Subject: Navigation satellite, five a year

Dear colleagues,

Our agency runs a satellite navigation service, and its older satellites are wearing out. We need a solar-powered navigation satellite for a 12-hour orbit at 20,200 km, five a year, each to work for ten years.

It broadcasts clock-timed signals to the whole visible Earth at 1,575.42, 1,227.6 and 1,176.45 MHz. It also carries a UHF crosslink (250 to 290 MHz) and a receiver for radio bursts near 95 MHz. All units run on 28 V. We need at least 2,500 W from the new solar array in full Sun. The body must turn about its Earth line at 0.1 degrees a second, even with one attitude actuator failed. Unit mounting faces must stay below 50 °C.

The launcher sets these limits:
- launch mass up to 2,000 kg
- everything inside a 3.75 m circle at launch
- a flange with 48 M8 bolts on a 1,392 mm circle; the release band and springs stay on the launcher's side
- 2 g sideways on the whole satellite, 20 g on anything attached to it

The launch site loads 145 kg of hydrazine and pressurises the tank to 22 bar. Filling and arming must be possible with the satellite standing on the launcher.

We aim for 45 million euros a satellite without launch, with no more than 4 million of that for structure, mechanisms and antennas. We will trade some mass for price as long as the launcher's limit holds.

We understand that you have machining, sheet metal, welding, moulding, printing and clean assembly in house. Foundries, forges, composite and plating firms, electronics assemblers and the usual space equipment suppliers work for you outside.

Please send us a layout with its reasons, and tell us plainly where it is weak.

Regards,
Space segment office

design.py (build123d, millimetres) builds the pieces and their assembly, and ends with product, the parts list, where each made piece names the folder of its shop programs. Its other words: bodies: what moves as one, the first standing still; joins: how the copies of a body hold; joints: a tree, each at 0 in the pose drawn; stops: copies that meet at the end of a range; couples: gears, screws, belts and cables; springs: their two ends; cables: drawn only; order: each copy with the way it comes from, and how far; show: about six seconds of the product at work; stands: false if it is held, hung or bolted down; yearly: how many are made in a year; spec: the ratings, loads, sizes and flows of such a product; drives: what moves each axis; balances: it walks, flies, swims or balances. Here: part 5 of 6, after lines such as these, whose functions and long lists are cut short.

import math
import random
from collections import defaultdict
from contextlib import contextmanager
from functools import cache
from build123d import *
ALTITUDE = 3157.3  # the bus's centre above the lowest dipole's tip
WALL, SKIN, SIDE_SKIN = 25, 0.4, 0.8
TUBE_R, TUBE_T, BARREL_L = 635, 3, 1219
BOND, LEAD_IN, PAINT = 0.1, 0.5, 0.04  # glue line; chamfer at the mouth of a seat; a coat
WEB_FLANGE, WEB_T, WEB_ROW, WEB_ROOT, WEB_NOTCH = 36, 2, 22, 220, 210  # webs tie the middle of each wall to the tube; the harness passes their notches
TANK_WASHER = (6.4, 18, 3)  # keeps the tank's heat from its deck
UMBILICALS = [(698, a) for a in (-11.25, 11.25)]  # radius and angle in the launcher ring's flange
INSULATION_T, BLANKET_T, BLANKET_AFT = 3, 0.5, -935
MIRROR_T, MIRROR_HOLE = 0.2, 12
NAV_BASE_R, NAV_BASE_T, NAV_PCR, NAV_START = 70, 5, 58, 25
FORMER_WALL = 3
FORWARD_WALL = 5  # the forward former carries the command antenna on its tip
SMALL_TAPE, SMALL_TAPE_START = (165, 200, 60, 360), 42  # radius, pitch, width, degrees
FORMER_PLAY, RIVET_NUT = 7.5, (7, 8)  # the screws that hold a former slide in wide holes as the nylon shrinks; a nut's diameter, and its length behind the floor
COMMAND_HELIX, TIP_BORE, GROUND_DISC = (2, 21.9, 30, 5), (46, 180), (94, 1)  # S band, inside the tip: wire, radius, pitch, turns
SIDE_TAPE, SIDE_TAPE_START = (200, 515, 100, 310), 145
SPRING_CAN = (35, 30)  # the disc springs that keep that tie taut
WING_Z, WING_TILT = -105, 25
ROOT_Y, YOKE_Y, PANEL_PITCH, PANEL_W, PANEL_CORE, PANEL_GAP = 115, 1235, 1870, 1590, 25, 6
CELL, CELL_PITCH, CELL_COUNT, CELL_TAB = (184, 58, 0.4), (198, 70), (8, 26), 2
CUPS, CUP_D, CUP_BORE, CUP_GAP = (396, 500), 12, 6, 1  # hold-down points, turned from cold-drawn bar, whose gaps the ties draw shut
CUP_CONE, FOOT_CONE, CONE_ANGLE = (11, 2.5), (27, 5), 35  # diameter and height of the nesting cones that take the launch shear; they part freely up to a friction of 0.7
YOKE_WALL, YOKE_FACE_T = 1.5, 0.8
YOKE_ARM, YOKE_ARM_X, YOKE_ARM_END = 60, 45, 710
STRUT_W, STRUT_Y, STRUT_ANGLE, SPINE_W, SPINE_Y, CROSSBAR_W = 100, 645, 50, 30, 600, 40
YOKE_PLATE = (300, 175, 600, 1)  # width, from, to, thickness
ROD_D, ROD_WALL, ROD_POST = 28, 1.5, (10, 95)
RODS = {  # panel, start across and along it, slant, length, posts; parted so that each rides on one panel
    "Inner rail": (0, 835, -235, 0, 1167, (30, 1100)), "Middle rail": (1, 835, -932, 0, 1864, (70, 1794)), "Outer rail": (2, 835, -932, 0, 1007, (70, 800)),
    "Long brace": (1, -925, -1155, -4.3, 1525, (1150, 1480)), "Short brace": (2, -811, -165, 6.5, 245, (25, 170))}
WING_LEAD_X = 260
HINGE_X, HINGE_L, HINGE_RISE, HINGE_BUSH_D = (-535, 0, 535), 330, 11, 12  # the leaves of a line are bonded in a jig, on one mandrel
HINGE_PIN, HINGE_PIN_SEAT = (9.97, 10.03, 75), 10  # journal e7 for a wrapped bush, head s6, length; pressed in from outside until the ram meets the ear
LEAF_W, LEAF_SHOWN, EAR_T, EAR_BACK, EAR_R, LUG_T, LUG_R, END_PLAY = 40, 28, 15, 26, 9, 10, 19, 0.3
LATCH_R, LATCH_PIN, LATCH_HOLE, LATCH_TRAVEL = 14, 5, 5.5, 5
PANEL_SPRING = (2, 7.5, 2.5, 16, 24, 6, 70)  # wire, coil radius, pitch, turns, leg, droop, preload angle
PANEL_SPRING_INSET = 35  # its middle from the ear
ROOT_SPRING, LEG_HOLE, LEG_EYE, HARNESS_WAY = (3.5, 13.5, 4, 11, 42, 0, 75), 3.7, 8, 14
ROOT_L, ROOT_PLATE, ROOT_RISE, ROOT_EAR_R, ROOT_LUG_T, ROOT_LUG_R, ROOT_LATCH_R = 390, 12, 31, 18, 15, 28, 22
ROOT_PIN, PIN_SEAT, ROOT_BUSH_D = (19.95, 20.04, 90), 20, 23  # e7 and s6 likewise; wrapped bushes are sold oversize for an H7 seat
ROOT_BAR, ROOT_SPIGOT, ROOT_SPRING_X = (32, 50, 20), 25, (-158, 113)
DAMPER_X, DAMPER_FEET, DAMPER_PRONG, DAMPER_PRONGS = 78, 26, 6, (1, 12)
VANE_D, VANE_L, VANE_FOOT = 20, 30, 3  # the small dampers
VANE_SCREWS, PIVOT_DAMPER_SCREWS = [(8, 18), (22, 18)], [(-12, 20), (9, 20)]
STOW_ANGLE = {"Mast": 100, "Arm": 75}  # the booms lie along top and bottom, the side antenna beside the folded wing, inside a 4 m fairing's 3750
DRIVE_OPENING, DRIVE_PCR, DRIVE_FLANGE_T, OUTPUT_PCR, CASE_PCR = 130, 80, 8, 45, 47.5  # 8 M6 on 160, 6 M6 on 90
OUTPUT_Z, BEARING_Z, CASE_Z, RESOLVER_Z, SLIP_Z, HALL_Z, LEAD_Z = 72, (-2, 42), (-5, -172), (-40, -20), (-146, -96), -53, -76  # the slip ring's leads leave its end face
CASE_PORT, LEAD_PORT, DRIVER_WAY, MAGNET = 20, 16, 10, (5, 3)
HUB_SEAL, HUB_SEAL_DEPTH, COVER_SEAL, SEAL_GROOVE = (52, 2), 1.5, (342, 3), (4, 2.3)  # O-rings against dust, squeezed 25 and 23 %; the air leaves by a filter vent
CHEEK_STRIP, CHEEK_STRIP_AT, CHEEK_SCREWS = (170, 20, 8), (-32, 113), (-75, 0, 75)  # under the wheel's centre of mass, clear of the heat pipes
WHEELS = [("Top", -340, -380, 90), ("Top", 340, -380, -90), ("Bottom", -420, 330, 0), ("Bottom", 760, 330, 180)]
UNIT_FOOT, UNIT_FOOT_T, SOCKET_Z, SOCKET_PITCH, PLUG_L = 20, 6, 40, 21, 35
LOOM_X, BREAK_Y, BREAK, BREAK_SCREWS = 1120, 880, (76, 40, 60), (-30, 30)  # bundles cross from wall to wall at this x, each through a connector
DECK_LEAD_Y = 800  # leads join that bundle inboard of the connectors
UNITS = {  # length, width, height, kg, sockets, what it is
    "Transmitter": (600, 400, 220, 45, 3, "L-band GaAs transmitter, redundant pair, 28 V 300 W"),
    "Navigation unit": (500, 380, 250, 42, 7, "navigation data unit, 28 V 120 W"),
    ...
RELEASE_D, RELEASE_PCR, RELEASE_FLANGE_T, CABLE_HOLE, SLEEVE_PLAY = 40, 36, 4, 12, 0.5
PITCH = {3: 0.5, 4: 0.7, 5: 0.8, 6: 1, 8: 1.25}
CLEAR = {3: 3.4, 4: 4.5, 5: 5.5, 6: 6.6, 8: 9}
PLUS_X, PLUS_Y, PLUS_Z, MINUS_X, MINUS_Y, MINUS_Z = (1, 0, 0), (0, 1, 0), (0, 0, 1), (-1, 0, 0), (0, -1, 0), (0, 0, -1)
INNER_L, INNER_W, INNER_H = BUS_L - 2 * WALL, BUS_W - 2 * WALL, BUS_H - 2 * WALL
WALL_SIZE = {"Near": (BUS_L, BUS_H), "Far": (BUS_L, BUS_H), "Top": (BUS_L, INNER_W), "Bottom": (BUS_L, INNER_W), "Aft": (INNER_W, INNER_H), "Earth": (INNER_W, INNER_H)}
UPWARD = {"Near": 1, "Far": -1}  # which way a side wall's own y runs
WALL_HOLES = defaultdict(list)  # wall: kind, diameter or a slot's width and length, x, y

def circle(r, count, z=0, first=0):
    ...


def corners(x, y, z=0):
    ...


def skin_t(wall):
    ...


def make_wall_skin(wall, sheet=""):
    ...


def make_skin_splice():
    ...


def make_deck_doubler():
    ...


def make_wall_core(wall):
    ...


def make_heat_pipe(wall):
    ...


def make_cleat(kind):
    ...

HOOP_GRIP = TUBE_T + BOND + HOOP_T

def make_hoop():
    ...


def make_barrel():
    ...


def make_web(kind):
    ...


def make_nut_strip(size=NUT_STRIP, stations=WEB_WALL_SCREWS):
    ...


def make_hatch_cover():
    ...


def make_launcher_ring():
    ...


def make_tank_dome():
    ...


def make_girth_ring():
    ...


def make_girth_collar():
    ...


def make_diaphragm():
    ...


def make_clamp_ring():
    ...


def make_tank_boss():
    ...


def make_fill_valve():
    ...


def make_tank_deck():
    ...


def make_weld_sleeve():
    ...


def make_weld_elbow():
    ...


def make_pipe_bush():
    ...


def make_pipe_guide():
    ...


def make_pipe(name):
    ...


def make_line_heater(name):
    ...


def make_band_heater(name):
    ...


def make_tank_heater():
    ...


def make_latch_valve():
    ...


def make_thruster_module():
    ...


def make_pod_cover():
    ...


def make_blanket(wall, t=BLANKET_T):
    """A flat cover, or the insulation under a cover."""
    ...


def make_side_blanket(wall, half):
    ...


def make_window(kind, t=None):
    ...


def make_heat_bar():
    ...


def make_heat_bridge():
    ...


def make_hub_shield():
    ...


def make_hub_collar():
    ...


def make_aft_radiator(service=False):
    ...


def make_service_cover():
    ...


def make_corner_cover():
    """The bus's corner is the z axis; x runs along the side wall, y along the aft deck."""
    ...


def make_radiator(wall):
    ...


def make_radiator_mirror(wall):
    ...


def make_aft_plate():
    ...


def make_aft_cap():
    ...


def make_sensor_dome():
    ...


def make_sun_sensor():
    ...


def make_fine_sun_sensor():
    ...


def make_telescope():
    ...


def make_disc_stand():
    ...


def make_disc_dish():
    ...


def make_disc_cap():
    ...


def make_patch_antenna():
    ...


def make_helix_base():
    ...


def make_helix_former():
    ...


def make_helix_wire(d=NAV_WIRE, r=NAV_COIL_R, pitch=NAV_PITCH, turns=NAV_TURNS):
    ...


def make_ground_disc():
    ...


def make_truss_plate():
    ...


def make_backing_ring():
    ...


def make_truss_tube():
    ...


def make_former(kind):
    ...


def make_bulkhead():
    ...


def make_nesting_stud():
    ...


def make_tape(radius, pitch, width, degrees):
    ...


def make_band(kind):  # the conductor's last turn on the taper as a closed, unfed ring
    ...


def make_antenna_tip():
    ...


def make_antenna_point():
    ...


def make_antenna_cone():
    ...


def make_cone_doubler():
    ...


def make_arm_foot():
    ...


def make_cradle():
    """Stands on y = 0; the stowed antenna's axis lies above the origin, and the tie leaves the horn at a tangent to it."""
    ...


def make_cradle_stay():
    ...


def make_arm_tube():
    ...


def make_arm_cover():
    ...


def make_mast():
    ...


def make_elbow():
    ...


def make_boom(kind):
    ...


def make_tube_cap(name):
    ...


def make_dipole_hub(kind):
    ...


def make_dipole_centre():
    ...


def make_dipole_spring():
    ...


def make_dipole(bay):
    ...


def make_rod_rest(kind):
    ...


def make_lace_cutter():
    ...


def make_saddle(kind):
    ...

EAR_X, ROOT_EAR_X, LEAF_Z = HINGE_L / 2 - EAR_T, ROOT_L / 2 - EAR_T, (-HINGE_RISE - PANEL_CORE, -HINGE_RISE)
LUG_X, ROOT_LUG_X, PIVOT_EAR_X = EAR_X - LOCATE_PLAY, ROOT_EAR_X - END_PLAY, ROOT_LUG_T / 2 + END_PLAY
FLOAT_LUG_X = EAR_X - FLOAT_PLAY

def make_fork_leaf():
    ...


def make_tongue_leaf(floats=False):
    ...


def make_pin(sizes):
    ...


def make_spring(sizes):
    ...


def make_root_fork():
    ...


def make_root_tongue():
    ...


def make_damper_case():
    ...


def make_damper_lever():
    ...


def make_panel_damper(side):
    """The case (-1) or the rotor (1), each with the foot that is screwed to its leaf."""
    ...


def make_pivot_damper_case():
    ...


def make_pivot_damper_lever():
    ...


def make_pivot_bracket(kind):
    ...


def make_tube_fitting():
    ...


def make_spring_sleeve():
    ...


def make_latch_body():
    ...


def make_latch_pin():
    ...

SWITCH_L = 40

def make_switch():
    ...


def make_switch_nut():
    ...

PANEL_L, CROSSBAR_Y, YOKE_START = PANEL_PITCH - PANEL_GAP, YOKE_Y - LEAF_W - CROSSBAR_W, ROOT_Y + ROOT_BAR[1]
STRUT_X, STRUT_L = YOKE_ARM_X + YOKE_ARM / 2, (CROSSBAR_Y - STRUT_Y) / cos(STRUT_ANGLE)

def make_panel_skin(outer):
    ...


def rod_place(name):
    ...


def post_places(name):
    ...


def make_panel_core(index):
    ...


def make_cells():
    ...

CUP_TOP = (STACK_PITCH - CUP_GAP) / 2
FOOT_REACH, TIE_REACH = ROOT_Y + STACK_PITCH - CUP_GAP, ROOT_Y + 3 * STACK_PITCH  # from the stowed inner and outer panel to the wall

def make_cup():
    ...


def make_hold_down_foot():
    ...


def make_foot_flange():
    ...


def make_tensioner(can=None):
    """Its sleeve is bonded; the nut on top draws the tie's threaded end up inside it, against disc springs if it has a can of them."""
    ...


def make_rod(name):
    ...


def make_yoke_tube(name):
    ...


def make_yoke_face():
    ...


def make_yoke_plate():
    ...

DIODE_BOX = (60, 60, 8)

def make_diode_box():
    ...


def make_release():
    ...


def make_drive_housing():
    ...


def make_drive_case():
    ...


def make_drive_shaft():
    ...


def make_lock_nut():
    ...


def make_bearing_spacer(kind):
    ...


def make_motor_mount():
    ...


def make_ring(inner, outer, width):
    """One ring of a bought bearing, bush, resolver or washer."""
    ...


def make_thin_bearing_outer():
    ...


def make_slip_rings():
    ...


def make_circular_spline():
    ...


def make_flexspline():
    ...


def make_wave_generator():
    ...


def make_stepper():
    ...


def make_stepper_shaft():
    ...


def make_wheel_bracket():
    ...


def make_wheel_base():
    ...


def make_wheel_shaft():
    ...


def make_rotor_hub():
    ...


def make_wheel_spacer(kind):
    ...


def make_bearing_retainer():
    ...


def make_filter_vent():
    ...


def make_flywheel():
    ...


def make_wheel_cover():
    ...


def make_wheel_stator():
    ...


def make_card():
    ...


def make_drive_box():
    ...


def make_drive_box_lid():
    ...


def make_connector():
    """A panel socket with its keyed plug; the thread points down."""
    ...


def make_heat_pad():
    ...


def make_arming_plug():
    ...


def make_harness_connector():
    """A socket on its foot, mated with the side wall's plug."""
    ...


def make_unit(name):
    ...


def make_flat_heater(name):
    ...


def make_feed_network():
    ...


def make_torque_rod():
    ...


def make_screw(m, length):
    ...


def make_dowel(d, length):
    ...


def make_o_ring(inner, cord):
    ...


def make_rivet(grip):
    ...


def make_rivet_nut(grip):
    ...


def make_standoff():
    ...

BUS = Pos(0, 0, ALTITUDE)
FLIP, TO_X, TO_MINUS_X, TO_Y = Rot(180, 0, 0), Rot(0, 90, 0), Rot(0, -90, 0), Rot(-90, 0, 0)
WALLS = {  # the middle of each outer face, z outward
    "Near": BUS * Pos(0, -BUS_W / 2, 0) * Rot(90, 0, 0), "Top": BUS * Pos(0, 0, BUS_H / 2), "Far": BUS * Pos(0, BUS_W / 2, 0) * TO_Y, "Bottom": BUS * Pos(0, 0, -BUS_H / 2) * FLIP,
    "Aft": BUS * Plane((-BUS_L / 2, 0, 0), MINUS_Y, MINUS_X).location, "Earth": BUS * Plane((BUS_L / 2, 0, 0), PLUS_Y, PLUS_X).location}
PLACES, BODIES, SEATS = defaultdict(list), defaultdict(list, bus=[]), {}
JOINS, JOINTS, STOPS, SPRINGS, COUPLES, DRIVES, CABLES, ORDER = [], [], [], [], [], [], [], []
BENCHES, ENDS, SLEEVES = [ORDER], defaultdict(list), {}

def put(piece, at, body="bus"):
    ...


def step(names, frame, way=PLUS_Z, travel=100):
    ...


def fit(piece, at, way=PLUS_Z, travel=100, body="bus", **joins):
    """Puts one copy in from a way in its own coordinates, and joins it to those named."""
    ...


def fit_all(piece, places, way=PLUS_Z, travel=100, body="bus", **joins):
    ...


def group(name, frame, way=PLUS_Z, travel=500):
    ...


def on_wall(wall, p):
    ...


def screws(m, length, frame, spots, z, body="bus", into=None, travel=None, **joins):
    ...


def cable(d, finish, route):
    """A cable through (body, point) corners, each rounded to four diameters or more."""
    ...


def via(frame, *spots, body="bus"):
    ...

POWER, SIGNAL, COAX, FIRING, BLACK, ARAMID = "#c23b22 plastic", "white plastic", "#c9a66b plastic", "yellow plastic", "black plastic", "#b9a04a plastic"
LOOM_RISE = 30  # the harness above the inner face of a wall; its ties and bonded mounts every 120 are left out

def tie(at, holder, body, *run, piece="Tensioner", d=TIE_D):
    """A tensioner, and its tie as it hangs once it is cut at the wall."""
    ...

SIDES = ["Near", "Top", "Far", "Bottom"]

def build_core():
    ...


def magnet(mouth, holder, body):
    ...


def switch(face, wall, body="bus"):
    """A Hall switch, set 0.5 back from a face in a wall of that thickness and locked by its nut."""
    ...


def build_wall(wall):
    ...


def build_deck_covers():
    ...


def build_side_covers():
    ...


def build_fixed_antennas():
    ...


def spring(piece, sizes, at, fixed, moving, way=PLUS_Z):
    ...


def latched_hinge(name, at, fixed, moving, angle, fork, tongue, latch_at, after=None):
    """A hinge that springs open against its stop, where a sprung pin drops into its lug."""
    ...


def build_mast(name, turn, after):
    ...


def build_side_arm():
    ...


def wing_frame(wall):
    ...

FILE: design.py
def build_wing(wall):
    side, wing = wall.lower(), wing_frame(wall)
    hub, links = f"{side} hub", [f"{side} {link}" for link in ("yoke", "inner panel", "middle panel", "outer panel")]
    names = [f"{side} {line} hinge" for line in ("root", "yoke", "middle", "outer")]
    yoke, root, half = links[0], wing * Pos(0, ROOT_Y, 0), PANEL_CORE / 2
    lines = [wing * Pos(0, YOKE_Y + k * PANEL_PITCH, 0) * Rot(0, turn, 0) * Pos(0, 0, half + HINGE_RISE) for k, turn in enumerate((180, 0, 180))]

    def folded(*which):
        return {joint: value for k in which for joint, value in ((f"{names[k]} latch", LATCH_TRAVEL), (names[k], 180 if k else 90))}

    def leaves(piece, line, body, way, holder):
        return fit_all(piece, [lines[line] * Pos(x, 0, 0) for x in HINGE_X], way, body=body, glue=[holder])

    fork = fit("Root fork", root, PLUS_Y, body=hub)
    screws(6, 20, root * TO_Y, circle(OUTPUT_PCR, 6), -ROOT_RISE, hub)
    damper = root * Pos(DAMPER_X, 0, 0)
    step([put("Damper case", damper, hub), put("Damper lever", damper, yoke)], root, PLUS_Y)
    screws(5, 16, damper * TO_Y, [(0, -DAMPER_FEET), (0, DAMPER_FEET)], UNIT_FOOT_T - ROOT_RISE, hub)
    for x in ROOT_SPRING_X:
        spring("Root spring", ROOT_SPRING, root * Pos(x, 0, 0), hub, yoke, PLUS_Y)
    with group(yoke, wing, PLUS_Y, 200):
        tongue = fit("Root tongue", root, body=yoke)
        for turn in (TO_X, TO_MINUS_X):
            fit("Root bush", root * turn * Pos(0, 0, ROOT_LUG_X - ROOT_LUG_T), body=yoke, press=[tongue])
        magnet(root * Pos(-ROOT_LUG_X, -ROOT_LATCH_R, 0) * TO_MINUS_X, tongue, yoke)
        arms = fit_all("Yoke arm", [wing * Pos(x, YOKE_START, 0) * Rot(0, 0, 90) for x in (YOKE_ARM_X, -YOKE_ARM_X)], PLUS_X, body=yoke, glue=[tongue])
        back = fit("Yoke face", wing * Pos(0, 0, -half - YOKE_FACE_T), MINUS_Z, body=yoke, glue=arms)
        tubes = [fit("Yoke spine", wing * Pos(0, SPINE_Y, 0) * Rot(0, 0, 90), body=yoke, glue=[back])]
        for turn, way in ((0, PLUS_Z), (180, MINUS_Z)):
            tubes.append(fit("Yoke strut", wing * Rot(0, turn, 0) * Pos(STRUT_X, STRUT_Y, 0) * Rot(0, 0, 90 - STRUT_ANGLE), way, body=yoke, glue=[back]))
        tubes.append(fit("Yoke crossbar", wing * Pos(-PANEL_W / 2, CROSSBAR_Y + CROSSBAR_W / 2, 0), body=yoke, glue=[back]))
        forks = leaves("Fork leaf", 0, yoke, PLUS_Y, back)
        fit("Yoke face", wing * Pos(0, 0, half), body=yoke, glue=arms + tubes + forks)
        fit("Yoke plate", wing * Pos(0, 0, -half - YOKE_FACE_T - YOKE_PLATE[3]), MINUS_Z, body=yoke, glue=[back])
        box = (0, STRUT_Y + 20)
        fit("Diode box", wing * Pos(*box, -half - YOKE_FACE_T) * FLIP, body=yoke, glue=[back])
    for turn in (TO_X, TO_MINUS_X):
        fit("Root pin", root * turn * Pos(0, 0, ROOT_L / 2) * FLIP, MINUS_Z, body=hub, press=[fork])  # with retaining compound
    upright = {f"{side} drive": WING_TILT}
    latched_hinge(names[0], root, hub, yoke, 90, fork, tongue, (ROOT_L / 2, -ROOT_LATCH_R), upright)
    switch(root * Pos(-ROOT_EAR_X, -ROOT_LATCH_R, 0) * TO_MINUS_X, EAR_T, hub)
    lie, reach = -half - 5, DIODE_BOX[1] / 2  # the harness lies on the wing's back
    from_rings = via(wing, (24.5, SLIP_Z[1], 0), (24.5, LEAD_Z - 3, 0), (-1, LEAD_Z + 4, 0), body=hub)
    cable(6, BLACK, from_rings + via(root, (0, -ROOT_RISE, 0), body=hub) + via(wing, (0, YOKE_START - 10, 0), (0, SPINE_Y - 140, 0), (0, SPINE_Y - 60, lie), (0, box[1] - reach, lie), body=yoke))
    tail = -ROOT_EAR_X - 0.5 - SWITCH_L
    cable(2, BLACK, via(root, (tail, -ROOT_LATCH_R, 0), (tail - 12, -ROOT_LATCH_R, 0), (tail - 12, -27, -42), (-60, -22, -42), (0, -22, -20), (0, -22, -6), body=hub) + via(wing, (0, LEAD_Z, -5), (24.5, LEAD_Z, -5), (24.5, SLIP_Z[1], -5), body=hub))

    for k, body in enumerate(links[1:]):
        centre_y, line = YOKE_Y + (k + 0.5) * PANEL_PITCH, lines[k]
        centre = wing * Pos(0, centre_y, 0)
        rails_up = centre * Rot(0, 180 if wall == "Near" else 0, 0)
        kind = "Outer" if k == 2 else "Inner"
        with group(body, line, PLUS_Y, 100):
            core = fit(f"{('Inner', 'Middle', 'Outer')[k]} panel core", rails_up, body=body)
            tongues = [fit("Floating tongue leaf" if x else "Tongue leaf", line * Pos(x, 0, 0), MINUS_Y, body=body, glue=[core]) for x in HINGE_X]
            for leaf, x in zip(tongues, HINGE_X):
                for turn in (TO_X, TO_MINUS_X):
                    fit("Hinge bush", line * Pos(x, 0, 0) * turn * Pos(0, 0, (FLOAT_LUG_X if x else LUG_X) - LUG_T), travel=30, body=body, press=[leaf])
            magnet(line * Pos(-LUG_X, -LATCH_R, 0) * TO_MINUS_X, tongues[1], body)
            fit("Cable sleeve", centre * Pos(0, 0, -half), body=body, glue=[core])
            next_forks = leaves("Fork leaf", k + 1, body, PLUS_Y, core) if k < 2 else []
            front = fit(f"{kind} panel skin", centre * Pos(0, 0, half), body=body, glue=[core, *tongues, *next_forks])
            back = fit(f"{kind} panel skin", centre * Pos(0, 0, -half - SKIN), MINUS_Z, body=body, glue=[core, *tongues, *next_forks])
            fit(f"{kind} cells", centre * Pos(0, 0, half + SKIN), body=body, glue=[front])
            cups = fit_all("Middle cup" if k == 1 else "Hold-down cup", [centre * Pos(p) * Rot(180 * k, 0, 0) for p in corners(*CUPS)], body=body, glue=[core])  # stowed, every cone points outward, and bronze meets PTFE-coated steel
            for cup in cups if k == 0 else ():
                flange = fit("Foot flange", SEATS[cup] * Pos(0, 0, -half - SKIN) * FLIP, body=body, glue=[back])
                fit("Hold-down foot", SEATS[cup] * Pos(0, 0, -FOOT_REACH), MINUS_Z, body=body, glue=[flange])
            for cup in cups if k == 2 else ():
                top = CUP_TOP + CUP_CONE[1]
                tie(SEATS[cup] * Pos(0, 0, top), cup, body, (0, 0, -TIE_REACH - top), piece="Wing tensioner")
            cable(3, SIGNAL, via(centre, (0, CELL_PITCH[1] / 2, half + 2.3), (0, -2, half + 10), (0, -2, lie - 3), (WING_LEAD_X - reach, -2, lie), body=body))
            fit("Diode box", wing * Pos(WING_LEAD_X, centre_y, -half - SKIN) * FLIP, body=body, glue=[back])
            for name in (name for name in RODS if RODS[name][0] == k):
                posts = fit_all("Rod post", [rails_up * at for at in post_places(name)], MINUS_Z, body=body, glue=[core])
                at = rails_up * rod_place(name)
                with group(f"{side} {name.lower()}", at, PLUS_X if RODS[name][1] > 0 else MINUS_X, 100):
                    rod = fit(name, at, body=body, glue=posts)
                    for end in (at, at * Pos(0, 0, RODS[name][4]) * FLIP):
                        fit("Rod cap", end, MINUS_Z, body=body, glue=[rod])
        coil = PANEL_SPRING[2] * PANEL_SPRING[3]
        for leaf, x in zip(forks, HINGE_X):
            for s, turn in ((1, TO_MINUS_X), (-1, TO_X)):
                spring("Panel spring", PANEL_SPRING, line * Pos(x + s * (EAR_X - PANEL_SPRING_INSET) - coil / 2, 0, 0), links[k], body)
                fit("Hinge pin", line * Pos(x + s * HINGE_L / 2, 0, 0) * turn, MINUS_Z, body=links[k], press=[leaf])  # with retaining compound; it pushes out the spring's assembly mandrel
        step([put("Panel damper case", line, links[k]), put("Panel damper rotor", line, body)], line)
        screws(4, 10, line * Rot(0, 0, 180), VANE_SCREWS, VANE_FOOT - HINGE_RISE, links[k])
        screws(4, 10, line, VANE_SCREWS, VANE_FOOT - HINGE_RISE, body)
        after = ({**upright, **folded(0, 3, 2), names[2]: 135}, folded(3), {})[k]
        latched_hinge(names[k + 1], line, links[k], body, 180, forks[1], tongues[1], (HINGE_L / 2, -LATCH_R), after)
        switch(line * Pos(-EAR_X, -LATCH_R, 0) * TO_MINUS_X, EAR_T, links[k])
        y, x = centre_y - PANEL_PITCH / 2, WING_LEAD_X
        approach = [(0, box[1] + reach, lie), (0, y - 60, lie), (x - 70, y - 60, lie)] if k == 0 else [(x, box[1] + reach, lie), (x, y - 130, lie)]
        bight = via(wing, *approach, (x + 80, y - 25, lie - 6), body=links[k]) + via(wing, (x - 50, y + 25, lie - 6), (x - 50, y + 80, lie), (x, y + 150, lie), (x, centre_y - reach, lie), body=body)
        cable(6, BLACK, bight)
        tail = -EAR_X - 0.5 - SWITCH_L
        start = via(line, (tail, -LATCH_R, 0), (tail - 15, -LATCH_R, 0), *([(tail - 35, 0, 0), (tail - 35, 0, lie - half - HINGE_RISE)] if k == 1 else []), body=links[k])
        home = [(150, y - 50, lie), (10, y - 50, lie)] if k == 0 else [(box[0] - 20, y - 200, lie)]
        cable(2, BLACK, start + via(wing, *home, (home[-1][0], box[1] + reach, lie), body=links[k]))
        forks, box = next_forks, (x, centre_y)


# ======== Harness

LANES = {"Near": (-210, 75), "Top": (-75, 75), "Far": (-75, 210), "Bottom": (-75, 75)}  # a wall's bundles run along x, one each side of its webs
GATE_X, LOOM_PITCH = 150, 9  # they change sides through the webs' notches
FEED_COAX_D = 6  # low-loss cable, for the whole output of the three transmitters
COMPUTERS = ("Computer-1", "Computer-2")  # every unit, sensor and actuator reaches both, so that either flies the satellite alone


def parted(route):
    """The lengths of a route between the harness connectors that it passes."""
    lengths = [route[:1]]
    for (_, a), (body, b) in zip(route, route[1:]):
        along_loom = abs(a.X - b.X) + abs(a.Z - b.Z) < 0.01 and abs(abs(a.X) - LOOM_X) < BREAK[0] / 2 and abs(a.Z - ALTITUDE) > INNER_H / 2 - BREAK[2]
        half = math.copysign(BREAK[1] / 2, b.Y - a.Y)
        for y in sorted((-BREAK_Y, BREAK_Y), reverse=half < 0):
            if along_loom and (a.Y - y) * (b.Y - y) < 0:
                lengths[-1].append(("bus", Vector(a.X, y - half, a.Z)))
                lengths.append([("bus", Vector(a.X, y + half, a.Z))])
        lengths[-1].append((body, b))
    return lengths


def link(a, b, d, finish):
    """Lays a cable from the next free end of a, along the walls' bundles, to the next free end of b."""
    lay = len(CABLES)
    shift, rise = (lay % 7 - 3) * LOOM_PITCH, LOOM_RISE + lay // 7 % 3 * LOOM_PITCH
    half_y, half_z = INNER_W / 2 - rise, INNER_H / 2 - rise
    ends = []
    for wall, route in (ENDS[a].pop(0), ENDS[b].pop(0)):
        last, on_deck = route[-1][1] - BUS.position, wall not in SIDES
        if on_deck:
            wall, y = "Top" if last.Z > 0 else "Bottom", max(-DECK_LEAD_Y, min(last.Y, DECK_LEAD_Y))
            route = route + via(BUS, (last.X, y, last.Z), (math.copysign(LOOM_X + shift, last.X), y, math.copysign(half_z, last.Z)))
        x, y = on_wall(wall, route[-1][1])
        ends.append((wall, route, x, LANES[wall][y > 0] + shift, on_deck))
    (wall_a, route_a, xa, ya, deck_a), (wall_b, route_b, xb, yb, deck_b) = ends

    def lane(wall, y, *stations, lift=0):
        return via(WALLS[wall], *((x, y, -WALL - rise - lift) for x in stations))

    gates = [side * (x + shift) for side in (-1, 1) for x in ((GATE_X, LOOM_X) if wall_a == wall_b else (LOOM_X,))]
    x = xa if deck_a else xb if deck_b else min(gates, key=lambda gate: abs(gate - xa) + abs(gate - xb))
    bends = [(x, -half_y, half_z), (x, half_y, half_z), (x, half_y, -half_z), (x, -half_y, -half_z)]
    i, count = SIDES.index(wall_a), (SIDES.index(wall_b) - SIDES.index(wall_a)) % 4
    round_corners = via(BUS, *([bends[i - 1]] if count == 3 else [bends[(i + k) % 4] for k in range(count)]))
    middle = ([] if deck_a else lane(wall_a, ya, xa, x)) + round_corners + ([] if deck_b else lane(wall_b, yb, x, xb))
    if (wall_a, ya) == (wall_b, yb):
        service_loop = lane(wall_a, ya, xa, xa + 120) + lane(wall_a, ya, xa + 120, xb, lift=70)
        middle = service_loop if abs(xa - xb) < 10 * d else lane(wall_a, ya, xa, xb)
    for length in parted(route_a + middle + route_b[::-1]):
        cable(d, finish, length)


def build_harness():
    for source in ("array", "array", "Battery-1", "Battery-2", "Distributor-1", "Distributor-1"):
        link(source, "Regulator-1", 8 if source == "array" else 12, POWER)
    for load in [name for name in SEATS if name.rpartition("-")[0] in UNITS and name.rpartition("-")[0] not in ("Battery", "Regulator", "Distributor", "Combiner")]:
        link("Distributor-1", load, 6, POWER)
    while ENDS["heaters"]:
        link("Distributor-1", "heaters", 4, POWER)
    for wall in UPWARD:
        for computer in COMPUTERS:
            others = {"supply": "Distributor-1", "wheel": "wheels", "motor": f"{wall.lower()} stepper", "sensors": f"{wall.lower()} resolver", "computer": computer}
            for name, other in others.items():
                link(f"{wall} box {name}", other, 5, SIGNAL if name in ("sensors", "computer") else POWER)
    for inhibit in ("arming", "breakwires", "breakwires", *COMPUTERS):
        link("Distributor-1", inhibit, 4, FIRING)
    for _ in UMBILICALS:
        link("Regulator-1", "umbilical", 5, POWER)
    while ENDS["releases"]:
        link("Distributor-1", "releases", 3, FIRING)
    while ENDS["laces"]:
        link("Distributor-1", "laces", 2, BLACK)
    link("Detector processor-1", "Dosimeter", 4, SIGNAL)
    radio = [(clock, "Synthesiser-1") for clock in ("Rubidium clock-1", "Rubidium clock-2", "Caesium clock-1")] + [("Synthesiser-1", "Navigation unit-1")]
    radio += [pair for k in (1, 2, 3) for pair in (("Navigation unit-1", f"Transmitter-{k}"), (f"Transmitter-{k}", "Combiner-1"))] + [("Combiner-1", "feed")]
    radio += [("Crosslink unit-1", "side arm"), ("Crosslink unit-1", "UHF"), ("Crosslink unit-1", "Forward"), *[("Detector processor-1", "masts")] * 2, *[(f"Transponder-{k}", "discs") for k in (1, 2, 1)], ("Transponder-2", "command")]
    for pair in radio:
        link(*pair, FEED_COAX_D if pair[1] == "feed" else 4, BLACK if pair[1] == "masts" else SIGNAL if pair[1] == "side arm" else COAX)
    data = ["Gyro pack-1", "Gyro pack-2", "Transponder-1", "Transponder-2", "Navigation unit-1", "Crosslink unit-1", "Detector processor-1", "Distributor-1", "Regulator-1"]
    for name in ("sun", "Earth sensor", "thrusters", "torquers", "valve", "pivots", "hinges"):  # each lead forks where it joins the bundles
        data += [name] * len(ENDS[name])
        ENDS[name] = [(wall, branch) for wall, route in ENDS[name] for branch in (route, route[-1:])]
    for other in data:
        for computer in COMPUTERS:
            link(computer, other, 2 if other == "pivots" else 4, SIGNAL)
    link(*COMPUTERS, 4, SIGNAL)


build_core()
build_wall("Top")
build_wall("Bottom")
build_deck_covers()  # what stands on the decks is fitted and plugged in while both sides are open
build_fixed_antennas()
build_mast("upper mast", 0, {})
build_mast("lower mast", 180, {"side arm latch": LATCH_TRAVEL, "side arm": STOW_ANGLE["Arm"]})
for side_wall in UPWARD:  # each comes with its harness and the tails of its outside leads, and is plugged in through the hatches
    build_wall(side_wall)
build_side_covers()
build_side_arm()
for side_wall in UPWARD:
    build_wing(side_wall)
build_harness()

if __name__ == "__main__":
    assembly = Compound(children=[
        *[at * make_wall_core("Aft") for at in PLACES["Aft core"]],  # Aft core
        *[at * make_wall_skin("Aft") for at in PLACES["Aft skin"]],  # Aft skin
        *[at * make_blanket("Aft") for at in PLACES["Aft blanket"]],  # Aft blanket
        *[at * make_wall_core("Earth") for at in PLACES["Earth core"]],  # Earth core
        *[at * make_wall_skin("Earth") for at in PLACES["Earth skin"]],  # Earth skin
        *[at * make_blanket("Earth") for at in PLACES["Earth blanket"]],  # Earth blanket
        *[at * make_wall_core("Top") for at in PLACES["Top core"]],  # Top core
        *[at * make_wall_skin("Top") for at in PLACES["Top skin"]],  # Top skin
        *[at * make_blanket("Top") for at in PLACES["Top blanket"]],  # Top blanket
        *[at * make_wall_core("Bottom") for at in PLACES["Bottom core"]],  # Bottom core
        *[at * make_wall_skin("Bottom") for at in PLACES["Bottom skin"]],  # Bottom skin
        *[at * make_blanket("Bottom") for at in PLACES["Bottom blanket"]],  # Bottom blanket
        *[at * make_wall_core("Near") for at in PLACES["Near core"]],  # Near core
        *[at * make_wall_skin("Near", "main") for at in PLACES["Near main skin"]],  # Near main skin
        *[at * make_wall_skin("Near", "edge") for at in PLACES["Near edge skin"]],  # Near edge skin
        *[at * make_side_blanket("Near", "upper") for at in PLACES["Near upper blanket"]],  # Near upper blanket
        *[at * make_side_blanket("Near", "lower") for at in PLACES["Near lower blanket"]],  # Near lower blanket
        *[at * make_wall_core("Far") for at in PLACES["Far core"]],  # Far core
        *[at * make_wall_skin("Far", "main") for at in PLACES["Far main skin"]],  # Far main skin
        *[at * make_wall_skin("Far", "edge") for at in PLACES["Far edge skin"]],  # Far edge skin
        *[at * make_side_blanket("Far", "upper") for at in PLACES["Far upper blanket"]],  # Far upper blanket
        *[at * make_side_blanket("Far", "lower") for at in PLACES["Far lower blanket"]],  # Far lower blanket
        *[at * make_skin_splice() for at in PLACES["Skin splice"]],  # Skin splice
        *[at * make_deck_doubler() for at in PLACES["Deck doubler"]],  # Deck doubler
        *[at * make_blanket("Aft", INSULATION_T) for at in PLACES["Aft insulation"]],  # Aft insulation
        *[at * make_blanket("Earth", INSULATION_T) for at in PLACES["Earth insulation"]],  # Earth insulation
        *[at * make_blanket("Top", INSULATION_T) for at in PLACES["Top insulation"]],  # Top insulation
        *[at * make_blanket("Bottom", INSULATION_T) for at in PLACES["Bottom insulation"]],  # Bottom insulation
        *[at * make_blanket("Near", INSULATION_T) for at in PLACES["Near insulation"]],  # Near insulation
        *[at * make_blanket("Far", INSULATION_T) for at in PLACES["Far insulation"]],  # Far insulation
        *[at * make_heat_pipe("Near") for at in PLACES["Heat pipe"]],  # Heat pipe
        *[at * make_heat_pipe("Top") for at in PLACES["Cross heat pipe"]],  # Cross heat pipe
        *[at * make_heat_bar() for at in PLACES["Heat bar"]],  # Heat bar
        *[at * make_heat_bridge() for at in PLACES["Heat bridge"]],  # Heat bridge
        *[at * make_hatch_cover() for at in PLACES["Hatch cover"]],  # Hatch cover
        *[at * make_cleat("Long") for at in PLACES["Long cleat"]],  # Long cleat
        *[at * make_cleat("Upright") for at in PLACES["Upright cleat"]],  # Upright cleat
        *[at * make_cleat("Cross") for at in PLACES["Cross cleat"]],  # Cross cleat
        *[at * make_hoop() for at in PLACES["Hoop"]],  # Hoop
        *[at * make_barrel() for at in PLACES["Barrel"]],  # Barrel
        *[at * make_web("Web") for at in PLACES["Web"]],  # Web
        *[at * make_web("Side web") for at in PLACES["Side web"]],  # Side web
        *[at * make_nut_strip() for at in PLACES["Nut strip"]],  # Nut strip
        *[at * make_launcher_ring() for at in PLACES["Launcher ring"]],  # Launcher ring
        *[at * make_tank_dome() for at in PLACES["Tank dome"]],  # Tank dome
        *[at * make_girth_ring() for at in PLACES["Girth ring"]],  # Girth ring
        *[at * make_girth_collar() for at in PLACES["Girth collar"]],  # Girth collar
        *[at * make_clamp_ring() for at in PLACES["Clamp ring"]],  # Clamp ring
        *[at * make_tank_boss() for at in PLACES["Tank boss"]],  # Tank boss
        *[at * make_pipe("Feed pipe") for at in PLACES["Feed pipe"]],  # Feed pipe
        *[at * make_pipe("Lower feed pipe") for at in PLACES["Lower feed pipe"]],  # Lower feed pipe
        *[at * make_pipe("Branch pipe") for at in PLACES["Branch pipe"]],  # Branch pipe
        *[at * make_pipe("Lower gas pipe") for at in PLACES["Lower gas pipe"]],  # Lower gas pipe
        *[at * make_pipe("Upper gas pipe") for at in PLACES["Upper gas pipe"]],  # Upper gas pipe
        *[at * make_weld_sleeve() for at in PLACES["Weld sleeve"]],  # Weld sleeve

        *[at * make_weld_elbow() for at in PLACES["Weld elbow"]],  # Weld elbow
        *[at * make_pipe_bush() for at in PLACES["Pipe bush"]],  # Pipe bush
        *[at * make_pipe_guide() for at in PLACES["Pipe guide"]],  # Pipe guide
        *[at * make_tank_deck() for at in PLACES["Tank deck"]],  # Tank deck
        *[at * make_diaphragm() for at in PLACES["Diaphragm"]],  # Diaphragm
        *[at * make_fill_valve() for at in PLACES["Gas valve"]],  # Gas valve
        *[at * make_fill_valve() for at in PLACES["Fill valve"]],  # Fill valve
        *[at * make_latch_valve() for at in PLACES["Latch valve"]],  # Latch valve
        *[at * make_ring(*TANK_WASHER) for at in PLACES["Tank washer"]],  # Tank washer
        *[at * make_tank_heater() for at in PLACES["Tank heater"]],  # Tank heater
        *[at * make_line_heater("Branch heater") for at in PLACES["Branch heater"]],  # Branch heater
        *[at * make_line_heater("Outer branch heater") for at in PLACES["Outer branch heater"]],  # Outer branch heater
        *[at * make_line_heater("Feed heater") for at in PLACES["Feed heater"]],  # Feed heater
        *[at * make_line_heater("Riser heater") for at in PLACES["Riser heater"]],  # Riser heater
        *[at * make_line_heater("Lower feed heater") for at in PLACES["Lower feed heater"]],  # Lower feed heater
        *[at * make_band_heater("Valve heater") for at in PLACES["Valve heater"]],  # Valve heater
        *[at * make_band_heater("Fill valve heater") for at in PLACES["Fill valve heater"]],  # Fill valve heater
        *[at * make_flat_heater("Battery heater") for at in PLACES["Battery heater"]],  # Battery heater
        *[at * make_flat_heater("Payload heater") for at in PLACES["Payload heater"]],  # Payload heater
        *[at * make_thruster_module() for at in PLACES["Thruster module"]],  # Thruster module
        *[at * make_pod_cover() for at in PLACES["Pod cover"]],  # Pod cover
        *[at * make_aft_radiator() for at in PLACES["Aft radiator"]],  # Aft radiator
        *[at * make_aft_radiator(True) for at in PLACES["Service radiator"]],  # Service radiator
        *[at * make_service_cover() for at in PLACES["Service cover"]],  # Service cover
        *[at * make_corner_cover() for at in PLACES["Corner cover"]],  # Corner cover
        *[at * make_hub_shield() for at in PLACES["Hub shield"]],  # Hub shield
        *[at * make_arm_cover() for at in PLACES["Arm cover"]],  # Arm cover
        *[at * make_window("Square") for at in PLACES["Square window"]],  # Square window
        *[at * make_window("Notched") for at in PLACES["Notched window"]],  # Notched window
        *[at * make_window("Wide") for at in PLACES["Wide window"]],  # Wide window
        *[at * make_window("Payload") for at in PLACES["Payload window"]],  # Payload window
        *[at * make_window("Crosslink") for at in PLACES["Crosslink window"]],  # Crosslink window
        *[at * make_hub_collar() for at in PLACES["Hub collar"]],  # Hub collar
        *[at * make_aft_plate() for at in PLACES["Aft plate"]],  # Aft plate
        *[at * make_aft_cap() for at in PLACES["Aft cap"]],  # Aft cap
        *[at * make_sensor_dome() for at in PLACES["Sensor dome"]],  # Sensor dome
        *[at * make_radiator("Top") for at in PLACES["Top radiator"]],  # Top radiator
        *[at * make_radiator("Bottom") for at in PLACES["Bottom radiator"]],  # Bottom radiator
        *[at * make_window("Square", MIRROR_T) for at in PLACES["Square mirror"]],  # Square mirror
        *[at * make_window("Wide", MIRROR_T) for at in PLACES["Wide mirror"]],  # Wide mirror
        *[at * make_window("Crosslink", MIRROR_T) for at in PLACES["Crosslink mirror"]],  # Crosslink mirror
        *[at * make_radiator_mirror("Top") for at in PLACES["Top mirror"]],  # Top mirror
        *[at * make_radiator_mirror("Bottom") for at in PLACES["Bottom mirror"]],  # Bottom mirror
        *[at * make_sun_sensor() for at in PLACES["Sun sensor"]],  # Sun sensor
        *[at * make_fine_sun_sensor() for at in PLACES["Fine sun sensor"]],  # Fine sun sensor
        *[at * make_telescope() for at in PLACES["Earth sensor"]],  # Earth sensor
        *[at * make_telescope() for at in PLACES["Dosimeter"]],  # Dosimeter
        *[at * make_disc_stand() for at in PLACES["Disc stand"]],  # Disc stand
        *[at * make_disc_dish() for at in PLACES["Disc dish"]],  # Disc dish
        *[at * make_disc_cap() for at in PLACES["Disc cap"]],  # Disc cap
        *[at * make_patch_antenna() for at in PLACES["Patch antenna"]],  # Patch antenna
        *[at * make_helix_base() for at in PLACES["Helix base"]],  # Helix base
        *[at * make_helix_former() for at in PLACES["Helix former"]],  # Helix former
        *[at * make_helix_wire() for at in PLACES["Helix wire"]],  # Helix wire
        *[at * make_truss_plate() for at in PLACES["Truss plate"]],  # Truss plate
        *[at * make_backing_ring() for at in PLACES["Backing ring"]],  # Backing ring
        *[at * make_truss_tube() for at in PLACES["Truss tube"]],  # Truss tube
        *[at * make_former("Side") for at in PLACES["Side former"]],  # Side former
        *[at * make_bulkhead() for at in PLACES["Side bulkhead"]],  # Side bulkhead
        *[at * make_nesting_stud() for at in PLACES["Nesting stud"]],  # Nesting stud
        *[at * make_former("Nose") for at in PLACES["Nose former"]],  # Nose former
        *[at * make_band("Side") for at in PLACES["Side band"]],  # Side band
        *[at * make_former("Forward") for at in PLACES["Forward former"]],  # Forward former
        *[at * make_band("Forward") for at in PLACES["Forward band"]],  # Forward band
        *[at * make_former("UHF") for at in PLACES["UHF former"]],  # UHF former
        *[at * make_band("UHF") for at in PLACES["UHF band"]],  # UHF band
        *[at * make_tape(*SIDE_TAPE) for at in PLACES["Side tape"]],  # Side tape
        *[at * make_tape(*SMALL_TAPE) for at in PLACES["Small tape"]],  # Small tape
        *[at * make_antenna_tip() for at in PLACES["Antenna tip"]],  # Antenna tip
        *[at * make_antenna_point() for at in PLACES["Antenna point"]],  # Antenna point
        *[at * make_helix_wire(*COMMAND_HELIX) for at in PLACES["Command helix"]],  # Command helix
        *[at * make_ground_disc() for at in PLACES["Ground disc"]],  # Ground disc
        *[at * make_antenna_cone() for at in PLACES["Antenna cone"]],  # Antenna cone
        *[at * make_cone_doubler() for at in PLACES["Cone doubler"]],  # Cone doubler
        *[at * make_arm_foot() for at in PLACES["Arm foot"]],  # Arm foot
        *[at * make_arm_tube() for at in PLACES["Arm tube"]],  # Arm tube
        *[at * make_cradle() for at in PLACES["Cradle"]],  # Cradle
        *[at * make_cradle_stay() for at in PLACES["Cradle stay"]],  # Cradle stay
        *[at * make_mast() for at in PLACES["Mast"]],  # Mast
        *[at * make_elbow() for at in PLACES["Elbow"]],  # Elbow
        *[at * make_boom("Root") for at in PLACES["Root boom"]],  # Root boom
        *[at * make_dipole_hub("Root") for at in PLACES["Root dipole hub"]],  # Root dipole hub
        *[at * make_boom("Middle") for at in PLACES["Middle boom"]],  # Middle boom
        *[at * make_dipole_hub("Middle") for at in PLACES["Middle dipole hub"]],  # Middle dipole hub
        *[at * make_boom("Tip") for at in PLACES["Tip boom"]],  # Tip boom
        *[at * make_dipole_hub("Tip") for at in PLACES["Tip dipole hub"]],  # Tip dipole hub
        *[at * make_saddle("Root") for at in PLACES["Root saddle"]],  # Root saddle
        *[at * make_saddle("Tip") for at in PLACES["Tip saddle"]],  # Tip saddle
        *[at * make_rod_rest("Root") for at in PLACES["Root rod rest"]],  # Root rod rest
        *[at * make_rod_rest("Middle") for at in PLACES["Middle rod rest"]],  # Middle rod rest
        *[at * make_rod_rest("Tip") for at in PLACES["Tip rod rest"]],  # Tip rod rest
        *[at * make_lace_cutter() for at in PLACES["Lace cutter"]],  # Lace cutter
        *[at * make_dipole_centre() for at in PLACES["Dipole centre"]],  # Dipole centre
        *[at * make_dipole_spring() for at in PLACES["Dipole spring"]],  # Dipole spring
        *[at * make_dipole(0) for at in PLACES["Dipole 1620"]],  # Dipole 1620
        *[at * make_dipole(1) for at in PLACES["Dipole 1530"]],  # Dipole 1530
        *[at * make_dipole(2) for at in PLACES["Dipole 1430"]],  # Dipole 1430
        *[at * make_dipole(3) for at in PLACES["Dipole 1330"]],  # Dipole 1330
        *[at * make_dipole(4) for at in PLACES["Dipole 1240"]],  # Dipole 1240
        *[at * make_dipole(5) for at in PLACES["Dipole 1140"]],  # Dipole 1140
        *[at * make_fork_leaf() for at in PLACES["Fork leaf"]],  # Fork leaf
        *[at * make_tongue_leaf() for at in PLACES["Tongue leaf"]],  # Tongue leaf
        *[at * make_tongue_leaf(True) for at in PLACES["Floating tongue leaf"]],  # Floating tongue leaf
        *[at * make_spring(PANEL_SPRING) for at in PLACES["Panel spring"]],  # Panel spring
        *[at * make_spring(ROOT_SPRING) for at in PLACES["Root spring"]],  # Root spring
        *[at * make_root_fork() for at in PLACES["Root fork"]],  # Root fork
        *[at * make_root_tongue() for at in PLACES["Root tongue"]],  # Root tongue
        *[at * make_tube_fitting() for at in PLACES["Tube fitting"]],  # Tube fitting
        *[at * make_spring_sleeve() for at in PLACES["Spring sleeve"]],  # Spring sleeve
        *[at * make_pivot_bracket("Mast") for at in PLACES["Mast bracket"]],  # Mast bracket
        *[at * make_pivot_bracket("Arm") for at in PLACES["Arm bracket"]],  # Arm bracket
        *[at * make_damper_case() for at in PLACES["Damper case"]],  # Damper case
        *[at * make_damper_lever() for at in PLACES["Damper lever"]],  # Damper lever
        *[at * make_panel_damper(-1) for at in PLACES["Panel damper case"]],  # Panel damper case
        *[at * make_panel_damper(1) for at in PLACES["Panel damper rotor"]],  # Panel damper rotor
        *[at * make_pivot_damper_case() for at in PLACES["Pivot damper case"]],  # Pivot damper case
        *[at * make_pivot_damper_lever() for at in PLACES["Pivot damper lever"]],  # Pivot damper lever
        *[at * make_switch_nut() for at in PLACES["Switch nut"]],  # Switch nut
        *[at * make_latch_body() for at in PLACES["Latch body"]],  # Latch body
        *[at * make_latch_pin() for at in PLACES["Latch pin"]],  # Latch pin
        *[at * make_switch() for at in PLACES["Hall switch"]],  # Hall switch
        *[at * make_pin(HINGE_PIN) for at in PLACES["Hinge pin"]],  # Hinge pin
        *[at * make_ring(10.04, HINGE_BUSH_D, LUG_T) for at in PLACES["Hinge bush"]],  # Hinge bush
        *[at * make_ring(20.05, ROOT_BUSH_D, ROOT_LUG_T) for at in PLACES["Root bush"]],  # Root bush
        *[at * make_pin(ROOT_PIN) for at in PLACES["Root pin"]],  # Root pin
        *[at * make_dowel(*ROD_POST) for at in PLACES["Rod post"]],  # Rod post
        *[at * make_panel_skin(False) for at in PLACES["Inner panel skin"]],  # Inner panel skin
        *[at * make_cells() for at in PLACES["Inner cells"]],  # Inner cells
        *[at * make_panel_skin(True) for at in PLACES["Outer panel skin"]],  # Outer panel skin
        *[at * make_cells() for at in PLACES["Outer cells"]],  # Outer cells
        *[at * make_panel_core(0) for at in PLACES["Inner panel core"]],  # Inner panel core
        *[at * make_panel_core(1) for at in PLACES["Middle panel core"]],  # Middle panel core
        *[at * make_panel_core(2) for at in PLACES["Outer panel core"]],  # Outer panel core
        *[at * make_cup() for at in PLACES["Hold-down cup"]],  # Hold-down cup
        *[at * make_cup() for at in PLACES["Middle cup"]],  # Middle cup
        *[at * make_hold_down_foot() for at in PLACES["Hold-down foot"]],  # Hold-down foot
        *[at * make_foot_flange() for at in PLACES["Foot flange"]],  # Foot flange
        *[at * make_tensioner() for at in PLACES["Tensioner"]],  # Tensioner
        *[at * make_tensioner() for at in PLACES["Wing tensioner"]],  # Wing tensioner
        *[at * make_tensioner(SPRING_CAN) for at in PLACES["Sprung tensioner"]],  # Sprung tensioner
        *[at * make_rod("Inner rail") for at in PLACES["Inner rail"]],  # Inner rail
        *[at * make_rod("Middle rail") for at in PLACES["Middle rail"]],  # Middle rail
        *[at * make_rod("Outer rail") for at in PLACES["Outer rail"]],  # Outer rail
        *[at * make_rod("Long brace") for at in PLACES["Long brace"]],  # Long brace
        *[at * make_rod("Short brace") for at in PLACES["Short brace"]],  # Short brace
        *[at * make_yoke_tube("Yoke arm") for at in PLACES["Yoke arm"]],  # Yoke arm
        *[at * make_yoke_tube("Yoke strut") for at in PLACES["Yoke strut"]],  # Yoke strut
        *[at * make_yoke_tube("Yoke spine") for at in PLACES["Yoke spine"]],  # Yoke spine
        *[at * make_yoke_tube("Yoke crossbar") for at in PLACES["Yoke crossbar"]],  # Yoke crossbar
        *[at * make_yoke_face() for at in PLACES["Yoke face"]],  # Yoke face
        *[at * make_yoke_plate() for at in PLACES["Yoke plate"]],  # Yoke plate
        *[at * make_diode_box() for at in PLACES["Diode box"]],  # Diode box
        *[at * make_release() for at in PLACES["Release unit"]],  # Release unit
        *[at * make_drive_housing() for at in PLACES["Drive housing"]],  # Drive housing
        *[at * make_drive_case() for at in PLACES["Drive case"]],  # Drive case
        *[at * make_motor_mount() for at in PLACES["Motor mount"]],  # Motor mount
        *[at * make_wheel_base() for at in PLACES["Wheel base"]],  # Wheel base
        *[at * make_drive_shaft() for at in PLACES["Drive shaft"]],  # Drive shaft
        *[at * make_lock_nut() for at in PLACES["Lock nut"]],  # Lock nut
        *[at * make_bearing_spacer("Inner") for at in PLACES["Inner bearing spacer"]],  # Inner bearing spacer
        *[at * make_bearing_spacer("Outer") for at in PLACES["Outer bearing spacer"]],  # Outer bearing spacer
        *[at * make_thin_bearing_outer() for at in PLACES["Drive bearing outer"]],  # Drive bearing outer
        *[at * make_ring(50, 55.6, 8) for at in PLACES["Drive bearing inner"]],  # Drive bearing inner
        *[at * make_ring(57, 80, 20) for at in PLACES["Resolver stator"]],  # Resolver stator
        *[at * make_ring(40, 56, 20) for at in PLACES["Resolver rotor"]],  # Resolver rotor
        *[at * make_ring(58.2, 80, SLIP_Z[1] - SLIP_Z[0]) for at in PLACES["Brush block"]],  # Brush block
        *[at * make_slip_rings() for at in PLACES["Slip rings"]],  # Slip rings
        *[at * make_circular_spline() for at in PLACES["Circular spline"]],  # Circular spline
        *[at * make_flexspline() for at in PLACES["Flexspline"]],  # Flexspline
        *[at * make_wave_generator() for at in PLACES["Wave generator"]],  # Wave generator
        *[at * make_stepper() for at in PLACES["Stepper"]],  # Stepper
        *[at * make_stepper_shaft() for at in PLACES["Stepper shaft"]],  # Stepper shaft
        *[at * make_dowel(*MAGNET) for at in PLACES["Magnet"]],  # Magnet
        *[at * make_wheel_bracket() for at in PLACES["Wheel bracket"]],  # Wheel bracket
        *[at * make_nut_strip(CHEEK_STRIP, CHEEK_SCREWS) for at in PLACES["Cheek nut strip"]],  # Cheek nut strip
        *[at * make_wheel_shaft() for at in PLACES["Wheel shaft"]],  # Wheel shaft
        *[at * make_rotor_hub() for at in PLACES["Rotor hub"]],  # Rotor hub
        *[at * make_wheel_spacer("Inner") for at in PLACES["Inner wheel spacer"]],  # Inner wheel spacer
        *[at * make_wheel_spacer("Outer") for at in PLACES["Outer wheel spacer"]],  # Outer wheel spacer
        *[at * make_bearing_retainer() for at in PLACES["Bearing retainer"]],  # Bearing retainer
        *[at * make_filter_vent() for at in PLACES["Filter vent"]],  # Filter vent
        *[at * make_flywheel() for at in PLACES["Flywheel"]],  # Flywheel
        *[at * make_wheel_cover() for at in PLACES["Wheel cover"]],  # Wheel cover
        *[at * make_o_ring(*COVER_SEAL) for at in PLACES["Cover seal"]],  # Cover seal
        *[at * make_o_ring(*HUB_SEAL) for at in PLACES["Hub seal"]],  # Hub seal
        *[at * make_heat_pad() for at in PLACES["Heat pad"]],  # Heat pad
        *[at * make_arming_plug() for at in PLACES["Arming plug"]],  # Arming plug
        *[at * make_wheel_stator() for at in PLACES["Wheel stator"]],  # Wheel stator
        *[at * make_ring(26, 33.8, 12) for at in PLACES["Wheel rotor"]],  # Wheel rotor
        *[at * make_ring(17.2, 28, 8) for at in PLACES["Wheel bearing outer"]],  # Wheel bearing outer
        *[at * make_ring(12, 17.1, 8) for at in PLACES["Wheel bearing inner"]],  # Wheel bearing inner
        *[at * make_ring(4.3, 16, 1.5) for at in PLACES["Wheel washer"]],  # Wheel washer
        *[at * make_ring(5.3, 15, 1.2) for at in PLACES["Large washer"]],  # Large washer
        *[at * make_card() for at in PLACES["Driver card"]],  # Driver card
        *[at * make_card() for at in PLACES["Fuse card"]],  # Fuse card
        *[at * make_drive_box() for at in PLACES["Drive box"]],  # Drive box
        *[at * make_drive_box_lid() for at in PLACES["Drive box lid"]],  # Drive box lid
        *[at * make_connector() for at in PLACES["Connector"]],  # Connector
        *[at * make_connector() for at in PLACES["Umbilical socket"]],  # Umbilical socket
        *[at * make_harness_connector() for at in PLACES["Harness connector"]],  # Harness connector
        *[at * make_standoff() for at in PLACES["Standoff"]],  # Standoff
        *[at * make_ring(5.3, 15, 8) for at in PLACES["Spacer 8"]],  # Spacer 8
        *[at * make_ring(5.3, 15, 15) for at in PLACES["Spacer 15"]],  # Spacer 15
        *[at * make_ring(5.3, 15, 30) for at in PLACES["Spacer 30"]],  # Spacer 30
        *[at * make_ring(5.3, 15, 60) for at in PLACES["Spacer 60"]],  # Spacer 60
        *[at * make_feed_network() for at in PLACES["Feed network"]],  # Feed network
        *[at * make_torque_rod() for at in PLACES["Torque rod"]],  # Torque rod
        *[at * make_tube_cap("Boom cap") for at in PLACES["Boom cap"]],  # Boom cap
        *[at * make_tube_cap("Rod cap") for at in PLACES["Rod cap"]],  # Rod cap
        *[at * make_ring(CABLE_HOLE - 2, CABLE_HOLE - 0.04, WALL) for at in PLACES["Cable sleeve"]],  # Cable sleeve
        *[at * make_ring(3.2, CLEAR[5] - BOND, NAV_BASE_T + WALL) for at in PLACES["Feed insulator"]],  # Feed insulator
        *[at * make_rivet(WEB_T + TUBE_T + PAINT) for at in PLACES["Rivet"]],  # Rivet
        *[at * make_rivet(HOOP_GRIP) for at in PLACES["Long rivet"]],  # Long rivet
        *[at * make_rivet_nut(FORMER_WALL) for at in PLACES["Rivet nut"]],  # Rivet nut
        *[at * make_rivet_nut(FORWARD_WALL) for at in PLACES["Long rivet nut"]],  # Long rivet nut
        *[at * make_unit("Transmitter") for at in PLACES["Transmitter"]],  # Transmitter
        *[at * make_unit("Navigation unit") for at in PLACES["Navigation unit"]],  # Navigation unit
        *[at * make_unit("Synthesiser") for at in PLACES["Synthesiser"]],  # Synthesiser
        *[at * make_unit("Combiner") for at in PLACES["Combiner"]],  # Combiner
        *[at * make_unit("Rubidium clock") for at in PLACES["Rubidium clock"]],  # Rubidium clock
        *[at * make_unit("Caesium clock") for at in PLACES["Caesium clock"]],  # Caesium clock
        *[at * make_unit("Crosslink unit") for at in PLACES["Crosslink unit"]],  # Crosslink unit
        *[at * make_unit("Detector processor") for at in PLACES["Detector processor"]],  # Detector processor
        *[at * make_unit("Battery") for at in PLACES["Battery"]],  # Battery
        *[at * make_unit("Regulator") for at in PLACES["Regulator"]],  # Regulator
        *[at * make_unit("Distributor") for at in PLACES["Distributor"]],  # Distributor
        *[at * make_unit("Computer") for at in PLACES["Computer"]],  # Computer
        *[at * make_unit("Transponder") for at in PLACES["Transponder"]],  # Transponder
        *[at * make_unit("Gyro pack") for at in PLACES["Gyro pack"]],  # Gyro pack
        *[at * make_screw(3, 6) for at in PLACES["Screw M3x6"]],  # Screw M3x6
        *[at * make_screw(3, 8) for at in PLACES["Screw M3x8"]],  # Screw M3x8
        *[at * make_screw(3, 10) for at in PLACES["Screw M3x10"]],  # Screw M3x10
        *[at * make_screw(3, 16) for at in PLACES["Screw M3x16"]],  # Screw M3x16
        *[at * make_screw(4, 10) for at in PLACES["Screw M4x10"]],  # Screw M4x10
        *[at * make_screw(4, 12) for at in PLACES["Screw M4x12"]],  # Screw M4x12
        *[at * make_screw(4, 20) for at in PLACES["Screw M4x20"]],  # Screw M4x20
        *[at * make_screw(5, 10) for at in PLACES["Screw M5x10"]],  # Screw M5x10
        *[at * make_screw(5, 16) for at in PLACES["Screw M5x16"]],  # Screw M5x16
        *[at * make_screw(5, 20) for at in PLACES["Screw M5x20"]],  # Screw M5x20
        *[at * make_screw(5, 25) for at in PLACES["Screw M5x25"]],  # Screw M5x25
        *[at * make_screw(5, 30) for at in PLACES["Screw M5x30"]],  # Screw M5x30
        *[at * make_screw(5, 35) for at in PLACES["Screw M5x35"]],  # Screw M5x35
        *[at * make_screw(5, 45) for at in PLACES["Screw M5x45"]],  # Screw M5x45
        *[at * make_screw(5, 80) for at in PLACES["Screw M5x80"]],  # Screw M5x80
        *[at * make_screw(6, 20) for at in PLACES["Screw M6x20"]],  # Screw M6x20
        *[at * make_screw(6, 25) for at in PLACES["Screw M6x25"]],  # Screw M6x25
        *[at * make_screw(6, 35) for at in PLACES["Screw M6x35"]],  # Screw M6x35
        *[at * make_screw(6, 45) for at in PLACES["Screw M6x45"]],  # Screw M6x45
        *[at * make_screw(8, 20) for at in PLACES["Screw M8x20"]],  # Screw M8x20
        *[at * make_screw(8, 25) for at in PLACES["Screw M8x25"]],  # Screw M8x25
        *[at * make_screw(8, 45) for at in PLACES["Screw M8x45"]],  # Screw M8x45
    ])


# ======== The product

AL, SHEET, TI, STEEL = "aluminium 6061-T6", "aluminium 5052-H32", "titanium grade 2", "stainless steel 304"
GOLD, CHROMATE, PRIMER, BARE = "#dc8810 plastic", "#c8861e paint", "#7d7a45 paint", "anodised aluminium"
WHITE, PALE, GREY, GUNMETAL, CARBON = "#d2d2d0 paint", "#b2b1ad paint", "#66656a paint", "#403f3e paint", "#161616 paint"
NAVY, HINGE_BLUE, CELL_BLUE, PANEL_BLUE, BROWN, CREAM = "#111b30 paint", "#14233f paint", "#364f78 paint", "#9db6d6 paint", "#3f1f10 plastic", "#dccdc0 paint"
REDUCER = "strain wave reducer, cup component set 20, 100 to 1, 40 N m"
STEPPER = "vacuum stepper motor, NEMA 23 flange, two independent windings, 28 V 0.5 A, 0.55 N m, keyed shaft 9"
WHEEL_MOTOR = "frameless brushless motor 50 x 8, bore 26, 28 V, 0.04 N m/A, 0.6 ohm, 6000 rpm, Hall sensors"
THIN_BEARING = "thin section bearing 50 x 66 x 8, angular, 5 kN"
WHEEL_BEARING = "angular contact ball bearing 7001, 12 x 28 x 8, one of a back-to-back pair with light preload, vacuum grease"
RESOLVER = "frameless twin resolver 80 x 20, bore 40"
SLIP_RING = "through-bore slip ring 80 x 50, bore 40, 12 rings, 150 V 10 A each"
PLUNGER = "stainless spring latch pin M8x1, pin 5, travel 5, 8 kN in shear"
ROOT_DAMPER = "rotary viscous damper with lever, 250 N m s/rad"  # the root lags the panels, so that the stack rises clear of the stowed side antenna
PANEL_DAMPER = "rotary viscous hinge damper 20 x 60, 30 N m s/rad"
PIVOT_DAMPER = "rotary viscous damper 20 x 18 with flange and lever, 30 N m s/rad"
LINED = "mild steel strip with sintered bronze and PTFE lining"


def made(name, material, finish, **more):
    return name, {"folder": name.lower().replace(" ", "_").replace("-", "_"), "material": material, "finish": finish, **more}


def bought(name, sold_as, material=None, finish=None, grams=None, **more):
    return name, {"bought": sold_as, **({"material": material, "finish": finish, "grams": grams} if grams else {}), **more}


def thread(d, start, length, pitch=None, male=False):
    return {"male": male, "d": d, "pitch": pitch or PITCH[d], "from": list(start), "to": [start[0], start[1], start[2] + length]}


def wall_core(wall):
    (length, width), thick = WALL_SIZE[wall], WALL - 2 * skin_t(wall)
    grams = round(length * width * thick * 72e-6 + 15 * sum(hole[0] != "hole" for hole in WALL_HOLES[wall]))
    dense = " and 130 between the doublers" if wall == "Earth" else ""
    grams += 800 if dense else 0
    return bought(f"{wall} core", f"aluminium honeycomb core {thick:g} mm, 72 kg/m3{dense}, cut to size with potted locking inserts and spools, {wall.lower()}", "aluminium", GOLD, grams,
                  threads=[thread(d, (x, y, 0), thick) for kind, d, x, y in WALL_HOLES[wall] if kind == "insert"])


def insulation(wall, grams):
    return bought(f"{wall} insulation", f"multilayer insulation, 15 perforated aluminised films with net spacers, effective emissivity 0.03, cut to pattern with earthing tabs, {wall.lower()}", "PET", GOLD, grams)


def mirrors(kind, grams):
    return bought(f"{kind} mirror", f"silvered quartz mirror tiles 40 x 40 x 0.2, emissivity 0.8, absorptance 0.08 new, {kind.lower()} set", "glass", NAVY, grams)


def heater(name, kind, watts, closes, grams):
    return bought(name, f"{kind}, 28 V {watts} W, two circuits, each with a thermostat that closes at {closes} C and a cut-out", "polyimide", "#b5651d plastic", grams)


def rivet_nut(name, grip, grams):
    d, behind = RIVET_NUT
    return bought(name, f"blind rivet nut M5, flush head, {d} x {grip + behind}", "stainless steel", "stainless steel", grams, set=True, threads=[thread(5, (0, 0, grip + 1.5), behind - 1.5)])


LATCHES = [joint["name"] for joint in JOINTS if joint["type"] == "slide"]
STOWED = {joint["name"]: joint["range"][1] for joint in JOINTS if joint["type"] == "hinge" and "range" in joint}
FOLD_FIRST = {name: angle for name, angle in STOWED.items() if name == "side arm" or " rod " in name}
FOLD_LAST = {name: angle for name, angle in STOWED.items() if name not in FOLD_FIRST}


def tracking(angle, turns):
    return {"near drive": angle, "far drive": angle, **{f"wheel {k + 1}": 360 * turns for k in range(len(WHEELS))}}


product = {
    "name": "Navigation satellite with two solar wings",
    "yearly": 5,
    "pieces": dict([
        wall_core("Aft"),
        made("Aft skin", AL, CHROMATE),
        made("Aft blanket", "PET", GOLD),
